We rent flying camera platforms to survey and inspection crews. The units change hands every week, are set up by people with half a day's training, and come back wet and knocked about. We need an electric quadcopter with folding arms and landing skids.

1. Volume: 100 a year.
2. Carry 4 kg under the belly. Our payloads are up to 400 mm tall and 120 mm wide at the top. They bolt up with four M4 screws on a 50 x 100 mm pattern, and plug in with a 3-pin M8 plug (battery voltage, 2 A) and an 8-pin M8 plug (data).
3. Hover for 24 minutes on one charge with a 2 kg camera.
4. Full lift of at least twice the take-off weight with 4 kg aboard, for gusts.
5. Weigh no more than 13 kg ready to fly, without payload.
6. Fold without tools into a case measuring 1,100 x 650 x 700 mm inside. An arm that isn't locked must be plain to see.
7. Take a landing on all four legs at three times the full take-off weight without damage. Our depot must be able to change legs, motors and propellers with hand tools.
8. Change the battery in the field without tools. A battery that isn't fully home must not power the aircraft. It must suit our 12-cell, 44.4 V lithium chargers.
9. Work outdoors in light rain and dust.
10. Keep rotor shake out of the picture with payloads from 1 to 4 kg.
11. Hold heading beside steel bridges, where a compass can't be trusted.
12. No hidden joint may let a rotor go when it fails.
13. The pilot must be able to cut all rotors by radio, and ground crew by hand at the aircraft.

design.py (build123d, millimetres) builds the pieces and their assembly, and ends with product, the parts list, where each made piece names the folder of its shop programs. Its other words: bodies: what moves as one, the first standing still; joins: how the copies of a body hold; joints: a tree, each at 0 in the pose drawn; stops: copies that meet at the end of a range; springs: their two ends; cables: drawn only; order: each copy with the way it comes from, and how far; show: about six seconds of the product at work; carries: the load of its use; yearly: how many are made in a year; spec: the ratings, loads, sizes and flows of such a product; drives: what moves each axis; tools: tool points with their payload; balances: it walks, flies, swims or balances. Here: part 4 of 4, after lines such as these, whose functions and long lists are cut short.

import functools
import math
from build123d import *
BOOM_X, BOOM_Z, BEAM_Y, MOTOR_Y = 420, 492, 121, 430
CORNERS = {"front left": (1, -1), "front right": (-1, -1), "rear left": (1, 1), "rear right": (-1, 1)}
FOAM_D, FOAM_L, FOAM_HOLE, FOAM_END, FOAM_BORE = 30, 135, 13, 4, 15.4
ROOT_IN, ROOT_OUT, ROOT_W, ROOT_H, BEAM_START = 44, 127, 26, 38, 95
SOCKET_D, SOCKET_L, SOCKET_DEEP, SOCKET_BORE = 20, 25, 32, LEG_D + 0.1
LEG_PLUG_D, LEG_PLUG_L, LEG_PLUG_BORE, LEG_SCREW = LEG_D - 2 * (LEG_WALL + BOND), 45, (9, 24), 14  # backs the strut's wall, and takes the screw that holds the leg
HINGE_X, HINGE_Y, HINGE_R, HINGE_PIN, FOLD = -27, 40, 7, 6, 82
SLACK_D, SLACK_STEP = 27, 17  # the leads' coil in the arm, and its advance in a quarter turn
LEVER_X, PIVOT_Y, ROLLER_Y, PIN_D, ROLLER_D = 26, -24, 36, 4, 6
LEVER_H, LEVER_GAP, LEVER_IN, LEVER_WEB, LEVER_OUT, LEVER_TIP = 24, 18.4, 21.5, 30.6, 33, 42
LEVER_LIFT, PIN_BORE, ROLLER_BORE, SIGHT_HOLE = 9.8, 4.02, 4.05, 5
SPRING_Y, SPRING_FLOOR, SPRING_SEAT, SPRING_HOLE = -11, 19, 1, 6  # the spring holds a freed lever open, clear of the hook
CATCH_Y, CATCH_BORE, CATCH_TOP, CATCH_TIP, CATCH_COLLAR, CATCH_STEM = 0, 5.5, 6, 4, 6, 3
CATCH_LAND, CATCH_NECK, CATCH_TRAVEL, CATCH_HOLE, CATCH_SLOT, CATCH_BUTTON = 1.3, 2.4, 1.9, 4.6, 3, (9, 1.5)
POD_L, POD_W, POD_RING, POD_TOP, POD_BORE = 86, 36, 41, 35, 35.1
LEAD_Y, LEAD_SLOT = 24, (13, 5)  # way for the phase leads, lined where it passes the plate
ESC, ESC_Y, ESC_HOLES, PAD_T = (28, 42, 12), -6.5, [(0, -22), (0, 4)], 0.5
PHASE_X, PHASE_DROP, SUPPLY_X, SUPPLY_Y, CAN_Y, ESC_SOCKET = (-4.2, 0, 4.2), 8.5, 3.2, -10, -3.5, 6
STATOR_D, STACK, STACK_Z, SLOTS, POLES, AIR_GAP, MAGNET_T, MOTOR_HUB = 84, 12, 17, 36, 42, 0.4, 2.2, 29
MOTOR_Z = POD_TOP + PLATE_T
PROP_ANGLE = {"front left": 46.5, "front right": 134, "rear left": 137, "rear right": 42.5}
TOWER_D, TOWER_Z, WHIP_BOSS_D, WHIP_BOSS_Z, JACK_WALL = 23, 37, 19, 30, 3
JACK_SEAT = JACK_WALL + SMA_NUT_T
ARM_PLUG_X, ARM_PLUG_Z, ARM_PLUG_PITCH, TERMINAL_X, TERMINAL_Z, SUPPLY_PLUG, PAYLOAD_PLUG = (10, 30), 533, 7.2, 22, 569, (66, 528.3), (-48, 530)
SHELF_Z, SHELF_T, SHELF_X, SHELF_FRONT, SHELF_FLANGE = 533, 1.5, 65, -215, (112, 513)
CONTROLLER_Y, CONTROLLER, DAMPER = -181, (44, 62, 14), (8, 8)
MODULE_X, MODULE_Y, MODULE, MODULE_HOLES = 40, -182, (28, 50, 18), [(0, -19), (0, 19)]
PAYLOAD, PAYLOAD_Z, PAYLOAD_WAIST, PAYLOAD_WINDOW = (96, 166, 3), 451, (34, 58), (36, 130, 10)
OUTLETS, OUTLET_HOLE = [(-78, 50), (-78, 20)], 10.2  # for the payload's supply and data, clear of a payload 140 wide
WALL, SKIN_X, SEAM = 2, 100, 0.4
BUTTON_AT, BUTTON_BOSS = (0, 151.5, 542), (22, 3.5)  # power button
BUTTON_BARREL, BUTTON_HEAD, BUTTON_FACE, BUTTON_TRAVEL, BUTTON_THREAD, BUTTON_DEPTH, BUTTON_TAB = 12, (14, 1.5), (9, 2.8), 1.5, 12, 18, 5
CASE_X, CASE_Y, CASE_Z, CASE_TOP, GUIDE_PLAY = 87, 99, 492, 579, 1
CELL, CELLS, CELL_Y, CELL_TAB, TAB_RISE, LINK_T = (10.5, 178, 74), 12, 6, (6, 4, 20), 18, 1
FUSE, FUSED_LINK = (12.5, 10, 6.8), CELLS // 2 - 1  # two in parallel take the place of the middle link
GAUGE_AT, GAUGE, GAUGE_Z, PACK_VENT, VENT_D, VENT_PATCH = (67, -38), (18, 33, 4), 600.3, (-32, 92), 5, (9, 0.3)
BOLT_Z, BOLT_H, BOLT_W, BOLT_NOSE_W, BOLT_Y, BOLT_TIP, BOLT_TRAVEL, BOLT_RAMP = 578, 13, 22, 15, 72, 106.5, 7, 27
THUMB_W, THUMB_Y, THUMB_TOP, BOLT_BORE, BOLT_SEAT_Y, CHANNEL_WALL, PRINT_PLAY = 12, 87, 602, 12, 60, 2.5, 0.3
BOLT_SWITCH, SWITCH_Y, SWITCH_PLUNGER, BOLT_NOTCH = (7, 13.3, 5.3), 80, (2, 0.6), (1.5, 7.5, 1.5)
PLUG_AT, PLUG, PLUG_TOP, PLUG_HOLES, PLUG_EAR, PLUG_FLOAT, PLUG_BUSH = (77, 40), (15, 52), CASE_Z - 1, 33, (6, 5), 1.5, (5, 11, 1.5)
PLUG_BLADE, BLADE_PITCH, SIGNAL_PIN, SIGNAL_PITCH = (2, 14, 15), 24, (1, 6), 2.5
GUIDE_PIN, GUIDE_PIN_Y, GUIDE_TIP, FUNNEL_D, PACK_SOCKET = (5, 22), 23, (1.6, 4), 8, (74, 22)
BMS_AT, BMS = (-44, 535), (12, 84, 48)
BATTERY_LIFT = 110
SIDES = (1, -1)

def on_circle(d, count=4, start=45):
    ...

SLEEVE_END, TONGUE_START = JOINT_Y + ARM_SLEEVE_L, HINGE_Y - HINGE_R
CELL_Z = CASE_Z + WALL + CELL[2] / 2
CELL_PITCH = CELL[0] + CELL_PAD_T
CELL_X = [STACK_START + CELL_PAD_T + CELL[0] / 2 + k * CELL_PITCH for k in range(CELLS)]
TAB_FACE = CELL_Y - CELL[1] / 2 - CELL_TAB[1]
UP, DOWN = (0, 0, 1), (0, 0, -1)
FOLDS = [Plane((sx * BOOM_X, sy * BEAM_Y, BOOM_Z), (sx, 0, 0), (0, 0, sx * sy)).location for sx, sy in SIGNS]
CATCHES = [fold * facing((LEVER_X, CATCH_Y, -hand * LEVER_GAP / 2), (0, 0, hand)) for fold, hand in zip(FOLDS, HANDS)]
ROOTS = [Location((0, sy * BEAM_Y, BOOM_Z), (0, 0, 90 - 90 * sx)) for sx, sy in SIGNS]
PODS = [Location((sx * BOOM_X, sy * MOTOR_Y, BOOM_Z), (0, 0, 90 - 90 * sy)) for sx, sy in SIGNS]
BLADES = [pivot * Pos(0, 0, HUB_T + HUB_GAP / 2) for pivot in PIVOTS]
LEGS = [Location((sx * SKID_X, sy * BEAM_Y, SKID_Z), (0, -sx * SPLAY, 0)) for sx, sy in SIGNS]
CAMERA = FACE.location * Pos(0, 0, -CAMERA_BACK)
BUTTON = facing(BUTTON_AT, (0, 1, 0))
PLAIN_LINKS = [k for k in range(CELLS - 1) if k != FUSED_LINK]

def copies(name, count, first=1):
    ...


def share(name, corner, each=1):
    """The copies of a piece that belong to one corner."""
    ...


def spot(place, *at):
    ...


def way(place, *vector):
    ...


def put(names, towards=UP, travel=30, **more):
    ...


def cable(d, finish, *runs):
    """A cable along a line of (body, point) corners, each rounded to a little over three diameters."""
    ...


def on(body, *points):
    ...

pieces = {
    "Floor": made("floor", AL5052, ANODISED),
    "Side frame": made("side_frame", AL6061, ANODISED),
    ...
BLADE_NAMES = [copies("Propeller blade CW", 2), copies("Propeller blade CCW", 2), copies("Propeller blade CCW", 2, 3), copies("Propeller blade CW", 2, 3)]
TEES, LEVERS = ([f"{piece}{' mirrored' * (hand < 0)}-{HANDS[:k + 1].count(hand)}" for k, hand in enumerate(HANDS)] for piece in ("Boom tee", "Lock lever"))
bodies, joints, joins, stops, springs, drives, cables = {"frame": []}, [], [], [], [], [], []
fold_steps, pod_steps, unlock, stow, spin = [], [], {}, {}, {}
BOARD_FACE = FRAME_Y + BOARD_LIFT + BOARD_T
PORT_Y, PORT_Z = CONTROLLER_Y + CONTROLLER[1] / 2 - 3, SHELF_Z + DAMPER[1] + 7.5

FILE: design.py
for k, (name, (sx, sy)) in enumerate(CORNERS.items()):
    fold, pod, catch, tee, lever, arm, rotor = FOLDS[k], PODS[k], CATCHES[k], TEES[k], LEVERS[k], f"{name} arm", f"{name} rotor"
    one = lambda piece: f"{piece}-{k + 1}"
    washers, bushes, drags, liners = share("Blade washer", k, 4), share("Fold bush", k, 2), share("Drag washer", k, 2), share("Fold liner", k, 2)
    *beam_rivets, arm_rivet = share("Joint rivet", k, 3)
    eyes = list(zip(BLADE_NAMES[k], share("Blade bush", k, 2)))
    stator = [one("Motor base"), one("Motor stator"), *share("Motor bearing outer ring", k, 2)]
    bell = [one("Motor bell"), one("Motor magnets"), one("Motor shaft"), one("Motor bell pin"), *share("Motor bearing inner ring", k, 2)]
    bodies[arm] = [*map(one, ("Arm sleeve", "Arm tube", "Motor mount", "Pod cap", "Motor plate", "Pod dowel", "Slot liner", "Lead liner", "Thermal pad", "Speed controller")),
                   *bushes, *drags, liners[1], arm_rivet, *stator, *share("Pinch screw", k, 3), *share("Pod screw", k, 4), *share("Motor screw", k, 4), *share("Controller screw", k, 2)]
    bodies[rotor] = [*bell, one("Propeller hub"), one("Hub plate"), *share("Hub screw", k, 4), *washers, *share("Blade bolt", k, 2), *share("Blade nut", k, 2)]
    bodies[f"{name} lever"] = [lever, *map(one, ("Lock roller", "Lever pin", "Pin clip", "Eccentric pin", "Eccentric nut"))]
    bodies[f"{name} catch"] = [one("Catch pin")]
    stowed = {rotor: -PROP_ANGLE[name], f"{name} blade 1": -90 * sy, f"{name} blade 2": 90 * sy}
    freed = {f"{name} catch": CATCH_TRAVEL, f"{name} lever": LEVER_LIFT}
    stow |= stowed
    unlock |= freed
    spin[rotor] = 360 * sx * sy
    joints += [
        {"name": f"{name} catch", "type": "slide", "on": "frame", "moves": f"{name} catch", "at": spot(fold, LEVER_X, CATCH_Y, 0), "axis": list(UP), "range": [0, CATCH_TRAVEL]},
        {"name": f"{name} lever", "type": "hinge", "on": "frame", "moves": f"{name} lever", "at": spot(fold, LEVER_X, PIVOT_Y, 0), "axis": way(fold, 0, 0, -1),
         "range": [0, LEVER_LIFT], "after": {f"{name} catch": CATCH_TRAVEL}, "holds_by": [one("Catch pin"), lever]},
        {"name": f"{name} fold", "type": "hinge", "on": "frame", "moves": arm, "at": spot(fold, HINGE_X, HINGE_Y, 0), "axis": way(fold, 0, 0, 1),
         "range": [0, FOLD], "after": freed | stowed, "holds_by": [drags[0], tee]},
        {"name": rotor, "type": "hinge", "on": arm, "moves": rotor, "at": spot(pod, 0, 0, MOTOR_Z + STACK_Z), "axis": [0, 0, 1]}]
    for j, (blade, eye) in enumerate(eyes):
        bodies[f"{name} blade {j + 1}"] = [blade, eye]
        joins.append([blade, eye, "overmould"])
        joints.append({"name": f"{name} blade {j + 1}", "type": "hinge", "on": rotor, "moves": f"{name} blade {j + 1}", "at": spot(BLADES[2 * k + j], 0, 0, 0),
                       "axis": [0, 0, 1], "range": [-90, 90], "holds_by": [washers[2 * j], blade]})
        stops += [{"joint": f"{name} blade {j + 1}", "at": end, "between": [blade, one("Propeller hub")]} for end in (-90, 90)]
    stops += [{"joint": f"{name} fold", "at": end, "between": [one("Arm sleeve"), tee]} for end in (0, FOLD)]
    stops += [{"joint": f"{name} lever", "at": 0, "between": [one("Lock roller"), one("Arm sleeve")]},
              {"joint": f"{name} lever", "at": LEVER_LIFT, "between": [lever, tee]},
              {"joint": f"{name} catch", "at": 0, "between": [one("Catch pin"), lever]},
              {"joint": f"{name} catch", "at": CATCH_TRAVEL, "between": [one("Catch pin"), tee]}]
    springs += [{"copy": one("Lever spring"), "from": ["frame", spot(fold, SPRING_FLOOR, SPRING_Y, 0)], "to": [f"{name} lever", spot(fold, LEVER_WEB + SPRING_SEAT, SPRING_Y, 0)]},
                {"copy": one("Catch spring"), "from": [f"{name} catch", spot(catch, 0, 0, CATCH_COLLAR)], "to": ["frame", spot(catch, 0, 0, CATCH_TOP + LEVER_GAP / 2)]}]
    drives.append({"joint": rotor, "by": [one("Motor stator"), one("Motor magnets")], "rated": 2, "peak": 3.2, "speed": 3630 * 6})
    side = 1 if sx > 0 else 2
    joins += [[one("Cross beam"), one("Root block"), "glue"], [one("Cross beam"), tee, "glue"], [f"Boom middle-{side}", tee, "glue"],
              *[[rivet_, one("Cross beam"), "stake"] for rivet_ in (*share("Root rivet", k, 2), *beam_rivets)], [arm_rivet, one("Arm tube"), "stake"],
              [one("Strut plug"), one("Strut"), "glue"], [one("Skid tee"), one("Strut"), "clamp"], [one("Skid tee"), f"Skid-{side}", "clamp"],
              [one("Foam sleeve"), f"Skid-{side}", "press"],  # stretched over the tube
              [one("Fold pin"), tee, "press"], *[[bush, one("Arm sleeve"), "press"] for bush in bushes], *[[drag, one("Arm sleeve"), "glue"] for drag in drags],
              [one("Arm tube"), one("Arm sleeve"), "glue"], [one("Motor mount"), one("Arm tube"), "clamp"], [one("Pod cap"), one("Arm tube"), "glue"],
              [one("Pod dowel"), one("Motor plate"), "press"], [one("Lead liner"), one("Motor plate"), "glue"], [one("Tee bush"), tee, "glue"], [one("Root bush"), one("Root block"), "glue"],
              [liners[0], tee, "glue"], [liners[1], one("Arm sleeve"), "glue"], [one("Pin clip"), one("Lever pin"), "snap"]]

    outboard, inboard, along, axial = way(fold, 1, 0, 0), way(fold, -1, 0, 0), way(fold, 0, 1, 0), lambda s: way(fold, 0, 0, s)
    fold_steps += [
        *[put(rivet_, way(ROOTS[k], 0, s, 0), 12) for rivet_, s in zip(share("Root rivet", k, 2), SIDES)],
        *[put(rivet_, way(fold, 0, s, 0), 12) for rivet_, s in zip(beam_rivets, SIDES)], put(liners[0], along, 15),
        {"group": arm, "steps": [put(one("Arm sleeve")), *[put(piece, axial(s), 25) for pair in (bushes, drags) for piece, s in zip(pair, SIDES)],
                                 put(liners[1], way(fold, 0, -1, 0), 15), put(one("Arm tube"), along, 55), put(arm_rivet, inboard, 12)]},
        put(f"@{arm}", along, 40), put(one("Fold pin"), axial(-1), 40),
        put(one("Catch spring"), DOWN, 30), put(one("Catch pin"), DOWN, 30), put(one("Lever spring"), outboard, 20),
        {"group": f"{name} lever", "steps": [put(lever), put(one("Lock roller"), inboard, 15), put(one("Lever pin"), UP, 35), put(one("Pin clip"), outboard, 15)]},
        put(f"@{name} lever", outboard, 30, aside={one("Catch pin"): [0, 0, CATCH_TRAVEL]}), put(one("Eccentric pin"), UP, 40), put(one("Eccentric nut"), DOWN, 15)]
    pod_steps += [
        put(one("Motor mount"), along, POD_L + 5), put(one("Pod cap"), along, 15), put(one("Slot liner"), UP, 25),
        {"group": f"{name} drive", "steps": [put(one("Motor plate")), put(one("Pod dowel"), DOWN, 15), put(one("Lead liner"), UP, 10), put(stator + bell, UP, 20),
                                            put(share("Motor screw", k, 4), DOWN, 20), put(one("Thermal pad"), DOWN, 15), put(one("Speed controller"), DOWN, 20),
                                            put(share("Controller screw", k, 2), DOWN, 20)]},
        put(f"@{name} drive", UP, 30), put(share("Pod screw", k, 4)[:2], way(pod, 1, 0, 0), 15), put(share("Pod screw", k, 4)[2:], way(pod, -1, 0, 0), 15),
        put(share("Pinch screw", k, 3), way(pod, 1, 0, 0), 20),
        *[{"group": blade, "steps": [put(eye), put(blade, UP, 10)]} for blade, eye in eyes],
        {"group": f"{name} propeller", "steps": [put(one("Propeller hub")), put(washers[::2], UP, 15), *[put(f"@{blade}", UP, 20) for blade, _ in eyes], put(washers[1::2], UP, 10),
                                                put(one("Hub plate"), UP, 10), put(share("Blade bolt", k, 2), UP, 25), put(share("Blade nut", k, 2), DOWN, 10)]},
        put(f"@{name} propeller", UP, 20), put(share("Hub screw", k, 4), UP, 25)]

    def to_pod(dy, dz, dx, end_y, phase):
        """From the beam round the tee and across the fold; a loose coil in the arm gives the fold its slack; then up into the speed controller."""
        x, y, z = sx * BOOM_X, sy * BEAM_Y, BOOM_Z
        turns = [(x + sx * u, y + sy * (SLEEVE_END + SLACK_STEP * (j + 1)), z + v) for j, (u, v) in enumerate((on_circle(SLACK_D, 4, phase) * 3)[:9])]
        rise = [(x + sx * dx, sy * (MOTOR_Y + along_y), z + up) for along_y, up in ((-32, dz), (end_y, dz), (end_y, POD_TOP - PAD_T - ESC[2]))]
        return [*on("frame", (x + sx * dx, y + sy * dy, z + dz)), *on(arm, (x + sx * dx, y + sy * (SLEEVE_END - 10), z + dz), *turns, *rise)]

    # Each supply pair has a keyed plug at the board and two bullets, which pass the liners, at the pod
    plug_x, plug_y = ARM_PLUG_X[sy > 0], BOARD_FACE + 4
    for s, colour in ((1, "#b01c18 plastic"), (-1, "black rubber")):
        x, y = sx * plug_x - s * ARM_PLUG_PITCH / 2, sy * (BEAM_Y + 2.1 * s)
        start = [(x, y, BOOM_Z)] if sy > 0 else [(x, plug_y, 484), (x, y, 484), (sx * (ROOT_IN - 6), y, BOOM_Z)]
        cables.append(cable(4, colour, *on("frame", (x, plug_y, ARM_PLUG_Z), *start), *to_pod(2.1 * s, 0, -SUPPLY_X * s, SUPPLY_Y, 120 + 90 * s)))
    start = [(sx * 15, PORT_Y, PORT_Z), (sx * 15, -134, PORT_Z), (sx * 20, -BEAM_Y, BOOM_Z + 4)] if sy < 0 else \
        [(sx * 5, PORT_Y, PORT_Z), (sx * 5, -132, PORT_Z), (sx * 2, -130, 487), (sx * 2, BEAM_Y + 6, 487), (sx * 34, BEAM_Y + 5, BOOM_Z + 2), (sx * 60, BEAM_Y, BOOM_Z + 4)]
    cables.append(cable(3, "#777777 plastic", *on("frame", *start), *to_pod(0, 4, 0, CAN_Y, 120)))  # CAN: a twisted pair and ground in one jacket
    phase_z = POD_TOP - PAD_T - PHASE_DROP
    cables += [cable(2.5, "black rubber", *on(arm, spot(pod, x, ESC_Y + ESC[1] / 2, phase_z), spot(pod, x, LEAD_Y, phase_z), spot(pod, x, LEAD_Y, MOTOR_Z + STACK_Z - STACK / 2)))
               for x in PHASE_X]

for s in SIDES:  # coaxial leads from receiver and radio to both booms
    for module_x, aside, end in ((MODULE_X, 1.4, TOWER_Z - JACK_SEAT - 7), (-MODULE_X, -1.4, JACK_SEAT + 7 - WHIP_BOSS_Z)):
        x, y, z = module_x - 6 * s, aside - BEAM_Y, BOOM_Z - 4
        start = [(x, MODULE_Y + MODULE[1] / 2 + 4, SHELF_Z + 11), (x, -139, SHELF_Z + 11), (x * 0.9, -138, 520), (s * 14, y, z)]
        cables.append(cable(2.5, "#b08050 plastic", *on("frame", *start, (s * (BOOM_X - aside), y, z), (s * BOOM_X, 0, z), (s * BOOM_X, 0, BOOM_Z + end))))
PLUG_SIDE, BMS_X, BMS_TOP, BMS_END = PLUG_AT[0] - PLUG[0] / 2, CASE_X - WALL - BMS[0] / 2, BMS_AT[1] + BMS[2] / 2, BMS_AT[0] + BMS[1] / 2
SOCKET_TOP, RADIO_BACK, GREY = CASE_Z + WALL + PACK_SOCKET[1], MODULE_Y + MODULE[1] / 2, "#777777 plastic"
for s, colour in ((1, "#b01c18 plastic"), (-1, "black rubber")):
    y, tab_y = PLUG_AT[1] + s * BLADE_PITCH / 2, TAB_FACE + 0.5
    tab = (CELL_X[-(s > 0)], tab_y, CELL_Z + TAB_RISE + CELL_TAB[2] / 2)
    cables += [cable(6.5, colour, *on("frame", (PLUG_SIDE, y, 478.5), (3.5 * s, y, 478.5), (3.5 * s, 136, 480), (s * TERMINAL_X, 134, 535), (s * TERMINAL_X, BOARD_FACE + 8, TERMINAL_Z))),
               cable(6.5, colour, *on("battery", tab, (tab[0], tab_y, 588), (BMS_X - 3, -22 - 8 * s, 588), (BMS_X - 3, -22 - 8 * s, BMS_TOP))),
               cable(6.5, colour, *on("battery", (BMS_X, BMS_END, 544 + 6 * s), (PLUG_AT[0], y, 544 + 6 * s), (PLUG_AT[0], y, SOCKET_TOP))),
               cable(3, GREY, *on("frame", (s * SUPPLY_PLUG[0], BOARD_FACE + 2, SUPPLY_PLUG[1]), (s * SUPPLY_PLUG[0], BOARD_FACE + 8, 519), (s * 20, 132, 512), (s * 20, 126, 487),
                                  (s * 20, -128, 487), (s * 26, -132, 551), (s * 19, PORT_Y + 3, 551))),
               cable(2.5, GREY, *on("frame", (s * MODULE_X, CONTROLLER_Y, SHELF_Z + MODULE[2]), (s * MODULE_X, CONTROLLER_Y, 566), (s * 19, CONTROLLER_Y, 566)))]
    # Signals from the pack's plug on the left and the payload's data socket on the right: one lead each to the flight controller, and one to the radio
    x, y, z = (PLUG_SIDE, PLUG_AT[1], 486) if s > 0 else (OUTLETS[1][0] + 2, OUTLETS[1][1], 482)
    for j, end in enumerate(([(s * 10, -133, 561.5), (s * 10, CONTROLLER_Y + 16, 561.5)], [(4 * s - MODULE_X, -134, 537), (4 * s - MODULE_X, RADIO_BACK, 537)])):
        lane, out = s * (11 + 7 * j), s * (55 + 3 * j)
        cables.append(cable(2.5, GREY, *on("frame", (x, y - 1.3 * (2 * j - 1), z), (out, y - 1.3 * (2 * j - 1), z), (out, -28 - 2 * j, z), (lane, -68, 479), (lane, -128, 479), *end)))
cables += [*(cable(2.5, GREY, *on("frame", spot(CAMERA, x, 0, -14), (x, CONTROLLER_Y - 19, 566))) for x in (-5, 5)),  # supply and video
           cable(3, "black rubber", *on("frame", (PAYLOAD_PLUG[0], BOARD_FACE + 2, PAYLOAD_PLUG[1]), (PAYLOAD_PLUG[0], 143, PAYLOAD_PLUG[1]), (-11, 141, 479), (-11, OUTLETS[0][1], 479),
                                        (OUTLETS[0][0] + 2, OUTLETS[0][1], 481.6))),
           cable(2.5, GREY, *on("frame", spot(BUTTON, 0, 0, 2 - BUTTON_DEPTH - BUTTON_TAB), (0, 130, 510), (16, 128, 487.3), (16, PLUG_AT[1] + 4, 487.3), (PLUG_SIDE, PLUG_AT[1] + 4, 487.3))),
           cable(3, GREY, *on("battery", (BMS_X, BMS_END, 544), (*PLUG_AT, 544), (*PLUG_AT, SOCKET_TOP))),  # CAN, button and stop, to the signal pins
           cable(4, "#dddddd plastic", *on("battery", (CELL_X[9] + CELL_PITCH / 2, TAB_FACE - 0.5, CELL_Z + TAB_RISE + 10), (CELL_X[9] + CELL_PITCH / 2, TAB_FACE - 0.5, 577),
                                           (76, -56, 577), (76, -56, BMS_TOP))),  # balance and thermistor leads; their fan to each link is left out
           cable(2, GREY, *on("battery", (*GAUGE_AT, GAUGE_Z), (*GAUGE_AT, 585), (76, -36, 572), (76, -36, BMS_TOP))),
           cable(2, GREY, *on("battery", (BOLT_W / 2 + SWITCH_PLUNGER[1] + BOLT_SWITCH[0], SWITCH_Y, BOLT_Z), (76, SWITCH_Y, BOLT_Z), (76, -7, BOLT_Z), (76, -7, BMS_TOP)))]  # puts the bolt's switch in the button's line

CELL_LINKS, CELL_PADS = copies("Cell link", len(PLAIN_LINKS)), copies("Cell pad", CELLS + 1)
bodies["battery"] = ["Battery case-1", "Battery lid-1", "Battery management board-1", "Battery socket-1", "Charge gauge-1", "Latch spring-1", "Bolt switch-1", *copies("Lid insert", 6),
                     *copies("Case screw", 6), *copies("Socket screw", 2), *copies("Cell", CELLS), *CELL_LINKS, *copies("Pack fuse", 2), *CELL_PADS, "Vent patch-1"]
bodies["battery latch"] = ["Latch bolt-1"]
bodies["power button"] = ["Power button face-1"]
joints += [{"name": "battery", "type": "slide", "on": "frame", "moves": "battery", "at": [0, 0, CASE_Z], "axis": [0, 0, 1], "range": [0, BATTERY_LIFT],
            "after": {"battery latch": BOLT_TRAVEL}, "comes_out": True, "holds_by": ["Latch bolt-1", "Bulkhead-2"]},
           {"name": "battery latch", "type": "slide", "on": "battery", "moves": "battery latch", "at": [0, THUMB_Y, BOLT_Z], "axis": [0, -1, 0], "range": [0, BOLT_TRAVEL]},
           {"name": "power button", "type": "slide", "on": "frame", "moves": "power button", "at": list(BUTTON_AT), "axis": [0, -1, 0], "range": [0, BUTTON_TRAVEL]}]
stops += [{"joint": "battery", "at": 0, "between": ["Battery case-1", "Battery guide A-1"]}, {"joint": "battery latch", "at": 0, "between": ["Latch bolt-1", "Battery case-1"]},
          {"joint": "battery latch", "at": BOLT_TRAVEL, "between": ["Latch bolt-1", "Battery lid-1"]}]
springs.append({"copy": "Latch spring-1", "from": ["battery", [0, BOLT_SEAT_Y, BOLT_Z]], "to": ["battery latch", [0, BOLT_Y + BOLT_BORE, BOLT_Z]]})

GUIDES = ["Battery guide A-1", "Battery guide B-1", "Battery guide A-2", "Battery guide B-2"]
# The knurled inserts are melted in with a hot tip, not pressed cold
joins += [[insert, GUIDES[k // 2], "press"] for k, insert in enumerate(copies("Guide insert", 8))]
joins += [[insert, "Nose upper cover-1", "press"] for insert in copies("Camera insert", 2)] + [[insert, "Battery lid-1", "press"] for insert in copies("Lid insert", 6)]
joins += [[nut, "Floor-1" if k < 2 else "Avionics shelf-1", "press"] for k, nut in enumerate(copies("Clinch nut", 4))]
# Cells, gauge and management board sit on adhesive tape
joins += [[cell, "Battery case-1", "glue"] for cell in copies("Cell", CELLS)] + [[pad, f"Cell-{max(k, 1)}", "glue"] for k, pad in enumerate(CELL_PADS)]
joins.append(["Battery lid-1", "Battery case-1", "glue"])  # bedded in sealant all round, and about the latch's channel
joins += [[nut, "Payload plate-1", "press"] for nut in copies("Payload nut", 4)] + [[ball, "Floor-1", "snap"] for ball in copies("Payload damper", 4)]
joins += [[washer, ball, "glue"] for washer, ball in zip(copies("Hanger washer", 4), copies("Payload damper", 4))]  # with silicone, so that the plate can't hop
joins += [[link, f"Cell-{k + j}", "solder"] for link, k in [*zip(CELL_LINKS, PLAIN_LINKS), *((fuse, FUSED_LINK) for fuse in copies("Pack fuse", 2))] for j in (1, 2)]
joins += [[tie, "Floor-1", "tie"] for tie in copies("Cable tie", 2)] + [["Vent patch-1", "Battery lid-1", "glue"]]
joins += [[f"{socket} insert-1", f"{socket}-1", "glue"] for socket in ("Payload socket", "Data socket")]  # potted by their maker
joins += [["Nose window-1", "Nose upper cover-1", "glue"], ["Charge gauge-1", "Battery lid-1", "glue"], ["Bolt switch-1", "Battery lid-1", "glue"], ["Battery management board-1", "Battery case-1", "glue"]]

AFT, FORWARD = (0, 1, 0), (0, -1, 0)
order = [put("Floor-1"), put("Clinch nut-1", (-1, 0, 0), 10), put("Clinch nut-2", (1, 0, 0), 10)]
for k, end in enumerate(("front", "rear")):
    inward = AFT if k == 0 else FORWARD
    order += [{"group": f"{end} bulkhead", "steps": [put(f"Bulkhead-{k + 1}"), put(share("Root block", k, 2), [-v for v in inward], 20), put(share("Root screw", k, 8), inward, 20),
                                                    *[put(bush, (s, 0, 0), 90) for bush, s in zip(share("Root bush", k, 2), SIDES)]]},
              put(f"@{end} bulkhead", UP, 130)]
order += [put(copies("Floor screw", 8), DOWN, 15), put(["Battery plug-1", *copies("Plug bush", 2)]), put(copies("Plug screw", 2), DOWN, 15)]
for socket in ("Payload socket", "Data socket"):
    order += [put([f"{socket}-1", f"{socket} insert-1", f"{socket} contacts-1"], DOWN, 20), put(f"{socket} nut-1", UP, 20)]
order += [put(copies("Payload damper", 4), UP, 20),
          {"group": "payload plate", "steps": [put("Payload plate-1"), put(copies("Payload nut", 4), UP, 10), put(copies("Payload hanger", 4), UP, 10), put(copies("Hanger screw", 4), DOWN, 15)]},
          put("@payload plate", DOWN, 35), put(copies("Hanger washer", 4), UP, 10), put(copies("Damper screw", 4), UP, 15)]
for k, s in enumerate(SIDES):
    out, in_ = (s, 0, 0), (-s, 0, 0)
    order += [{"group": guide, "steps": [put(guide), put(share("Guide insert", 2 * k + j, 2), out, 10)]} for j, guide in enumerate(GUIDES[2 * k:2 * k + 2])]
    order += [{"group": f"side {k + 1}", "steps": [put(f"Side frame-{k + 1}"), *[put(f"@{guide}", in_, 20) for guide in GUIDES[2 * k:2 * k + 2]], put(share("Guide screw", k, 4), out, 15)]},
              put(f"@side {k + 1}", UP, 125), put(share("Side screw", k, 6), out, 15)]
for k, s in enumerate(SIDES):
    ends, out, leg = (k + 1, k + 3), (s, 0, 0), way(LEGS[k], 0, 0, -1)
    order += [put([f"Cross beam-{e}" for e in ends], out, 45),
              {"group": f"boom {k + 1}", "steps": [put(f"Boom middle-{k + 1}"), put(TEES[k], FORWARD, 40), put(TEES[k + 2], AFT, 40),
                                                   put([f"Tee bush-{e}" for e in ends], (-s, 0, 0), 46)]}, put(f"@boom {k + 1}", out, 45),
              *[{"group": f"leg {e}", "steps": [put(f"Strut-{e}"), put(f"Strut plug-{e}", [-v for v in leg], LEG_PLUG_L + 5)]} for e in ends],
              *[put(f"@leg {e}", leg, SOCKET_DEEP + 5) for e in ends], put([f"Leg screw-{e}" for e in ends], AFT, 25),
              {"group": f"skid {k + 1}", "steps": [put(f"Skid-{k + 1}"), put(f"Skid tee-{ends[0]}", FORWARD, 190), put(f"Skid tee-{ends[1]}", AFT, 190),
                                                   put(f"Foam sleeve-{ends[0]}", FORWARD, FOAM_L), put(f"Foam sleeve-{ends[1]}", AFT, FOAM_L)]}, put(f"@skid {k + 1}", leg, 35),
              put([n for e in ends for n in share("Skid screw", e - 1, 2)], way(LEGS[k], 1, 0, 0), 20), put([n for e in ends for n in share("Skid nut", e - 1, 2)], way(LEGS[k], -1, 0, 0), 12),
              {"group": f"stub {k + 1}", "steps": [put(f"Antenna saddle-{k + 1}"), put(f"SMA jack-{k + 1}", DOWN, 45), put(f"SMA nut-{k + 1}", UP, 15), put(f"GNSS antenna-{k + 1}", UP, 15)]},
              {"group": f"whip {k + 1}", "steps": [put(f"Whip saddle-{k + 1}"), put(f"SMA jack-{k + 3}", UP, 40), put(f"SMA nut-{k + 3}", DOWN, 15), put(f"Whip antenna-{k + 1}", DOWN, 15)]},
              put(f"@whip {k + 1}", DOWN, 25), put(f"@stub {k + 1}", UP, 25), put(share("Saddle screw", k, 4), UP, 25), put(share("Saddle nut", k, 4), DOWN, 20)]

order += fold_steps + pod_steps + [
    put(copies("Board standoff", 4), AFT, 15), put("Power board-1", AFT, 20), put(copies("Board screw", 4), AFT, 15), {"put": copies("Cable tie", 2), "in_place": "tied"},
    {"group": "shelf", "steps": [put("Avionics shelf-1"), put("Clinch nut-3", (-1, 0, 0), 10), put("Clinch nut-4", (1, 0, 0), 10)]},
    put("@shelf", FORWARD, 20), put(copies("Shelf screw", 2), FORWARD, 12),
    {"group": "flight controller", "steps": [put("Flight controller-1"), put(copies("Controller damper", 4), DOWN, 12)]},
    put("@flight controller"), put(["GNSS receiver-1", "Radio-1", *copies("Cover post", 2)]), put(copies("Avionics screw", 10), DOWN, 12),
    put("Nose lower cover-1", FORWARD, 200), put(["Nose screw-1", "Nose screw-3"], (1, 0, 0), 25), put(["Nose screw-2", "Nose screw-4"], (-1, 0, 0), 25),
    {"group": "canopy", "steps": [put("Nose upper cover-1"), put("Nose window-1", way(CAMERA, 0, 0, 1), 10), put(copies("Camera insert", 2), way(CAMERA, 0, 0, -1), 10),
                                  put("Camera-1", way(CAMERA, 0, 0, -1), 130), put(copies("Camera screw", 2), way(CAMERA, 0, 0, -1), 15)]},
    put("@canopy", UP, 80), put(copies("Canopy screw", 2), UP, 35),
    {"group": "tail", "steps": [put("Tail cover-1"), put(["Power button-1", "Power button face-1"], AFT, 30), put("Power button nut-1", FORWARD, 25)]},
    put("@tail", AFT, 90), put(copies("Tail screw", 4), AFT, 35),
    {"group": "lid", "steps": [put("Battery lid-1"), put(copies("Lid insert", 3), (1, 0, 0), 25), put(copies("Lid insert", 3, 4), (-1, 0, 0), 25), put("Charge gauge-1", UP, 10),
                               put("Vent patch-1", DOWN, 40), put("Latch spring-1", AFT, 65), put("Latch bolt-1", AFT, 50), put("Bolt switch-1", (1, 0, 0), 15)]},
    {"group": "cell stack", "steps": [put(CELL_PADS[0]), *[put(layer, (1, 0, 0), 20) for pair in zip(copies("Cell", CELLS), CELL_PADS[1:]) for layer in pair],
                                      put(CELL_LINKS, FORWARD, 10), *[put(fuse, FORWARD, 10) for fuse in copies("Pack fuse", 2)]]},
    {"group": "battery", "steps": [put("Battery case-1"), put("Battery socket-1", UP, 95), put(copies("Socket screw", 2), DOWN, 12), put("@cell stack", UP, 95),
                                   put("Battery management board-1", UP, 80), put("@lid", UP, 25), put(copies("Case screw", 3), (1, 0, 0), 20), put(copies("Case screw", 3, 4), (-1, 0, 0), 20)]},
    put("@battery", UP, 125, aside={"Latch bolt-1": [0, -BOLT_TRAVEL, 0]})]

folded = {f"{name} fold": FOLD for name in CORNERS}
catches = {name: value for name, value in unlock.items() if "catch" in name}
levers = {name: value for name, value in unlock.items() if "lever" in name}
show = [{"move": stow | catches | {"battery latch": BOLT_TRAVEL}, "seconds": 0.8}, {"move": levers | {"battery": BATTERY_LIFT}, "seconds": 0.6}, {"move": folded, "seconds": 1},
        {"move": dict.fromkeys([*folded, "battery"], 0), "seconds": 1}, {"move": dict.fromkeys([*levers, "battery latch"], 0), "seconds": 0.2},
        {"move": dict.fromkeys([*stow, *catches], 0) | {"power button": BUTTON_TRAVEL}, "seconds": 0.6}, {"move": {"power button": 0}, "seconds": 0.2},
        {"move": {rotor: 5 * turn for rotor, turn in spin.items()}, "seconds": 3, "steady": True}]

product = {
    "name": "H-frame carbon quadcopter drone with folding arms and landing skids",
    "yearly": 100,
    "pieces": pieces,
    "bodies": bodies,
    "joins": joins,
    "joints": joints,
    "stops": stops,
    "springs": springs,
    "drives": drives,
    "tools": [{"on": "Payload plate-1", "at": [0, 0, PAYLOAD_Z], "payload_kg": 4}],
    "balances": True,
    # Rails
    #   44.4 V (50.4 V full), 130 A peak: 12 cells, two 100 A fuses side by side in mid-pack, the 200 A management board with the pack switch, the 200 A connector,
    #     and an 8 AWG pair to the power board's 160 A press-fit terminals.
    #   44.4 V, 32 A peak to each arm, behind a 60 A fuse: XT60 plug on the power board, 12 AWG pair through beam and fold to the 60 A controller in the pod.
    #     The controllers are set to 32 A and 3630 rpm, so that a full pack draws no more, and they stop braking at 55 V.
    #   44.4 V, 2 A behind a 3.15 A fuse: power board to the payload socket in the floor, whose contacts are female.
    #   12 V, 2 x 1 A: two 100 V converters, each behind its own fuse, two leads to the flight controller, which feeds receiver, radio and camera. One alone carries them.
    # Each motor: three phase leads plugged into its controller, which senses the rotor from the windings; one CAN lead from the flight controller.
    # An arm's three leads run in one braided sleeve from root block to pod, which pushes back through the liners as the arm unfolds; the sleeve is left out
    # Each antenna: one coaxial lead through boom and front beam. Current and voltage signals share the first 12 V lead.
    # Payload data: CAN and trigger to the flight controller, Ethernet to the radio.
    # Pack signals: CAN to the flight controller (cells, heat, current), the power button, the radio's stop line, and a loop that proves the pack seated.
    # On: a pack is put in switched off; the power button in the tail, whose line runs through the bolt's switch, closes the pack's switch through the precharge. The rotors start only when armed by radio.
    # Failsafe: on loss of signal the aircraft hovers, returns home by GNSS and lands; without GNSS it lands where it is. A weak cell, heat or overcurrent is
    #   reported over CAN and starts the same return. Neither stops a motor, and the management board never opens in flight by itself.
    # Stop: the pilot's guarded kill switch alone cuts the drives in flight. The radio drives the stop line, which opens the pack switch without the flight
    #   controller; a silent radio or a broken line leaves it shut. On the ground the power button does the same while the battery's bolt is fully out, and lifting the battery isolates the aircraft.
    "cables": cables,
    "order": order,
    "show": show,
    "carries": [{"on": ["Payload plate-1"], "newtons": 40}],
    "spec": {"grams": 11600, "volts": 44.4, "watts": 1350, "run_hours": 0.4, "use": "outdoor", "rpm": 2280,
             "loads": [{"on": "Motor plate-1", "newtons": 97, "way": list(UP)}]},  # a rotor's full thrust
}
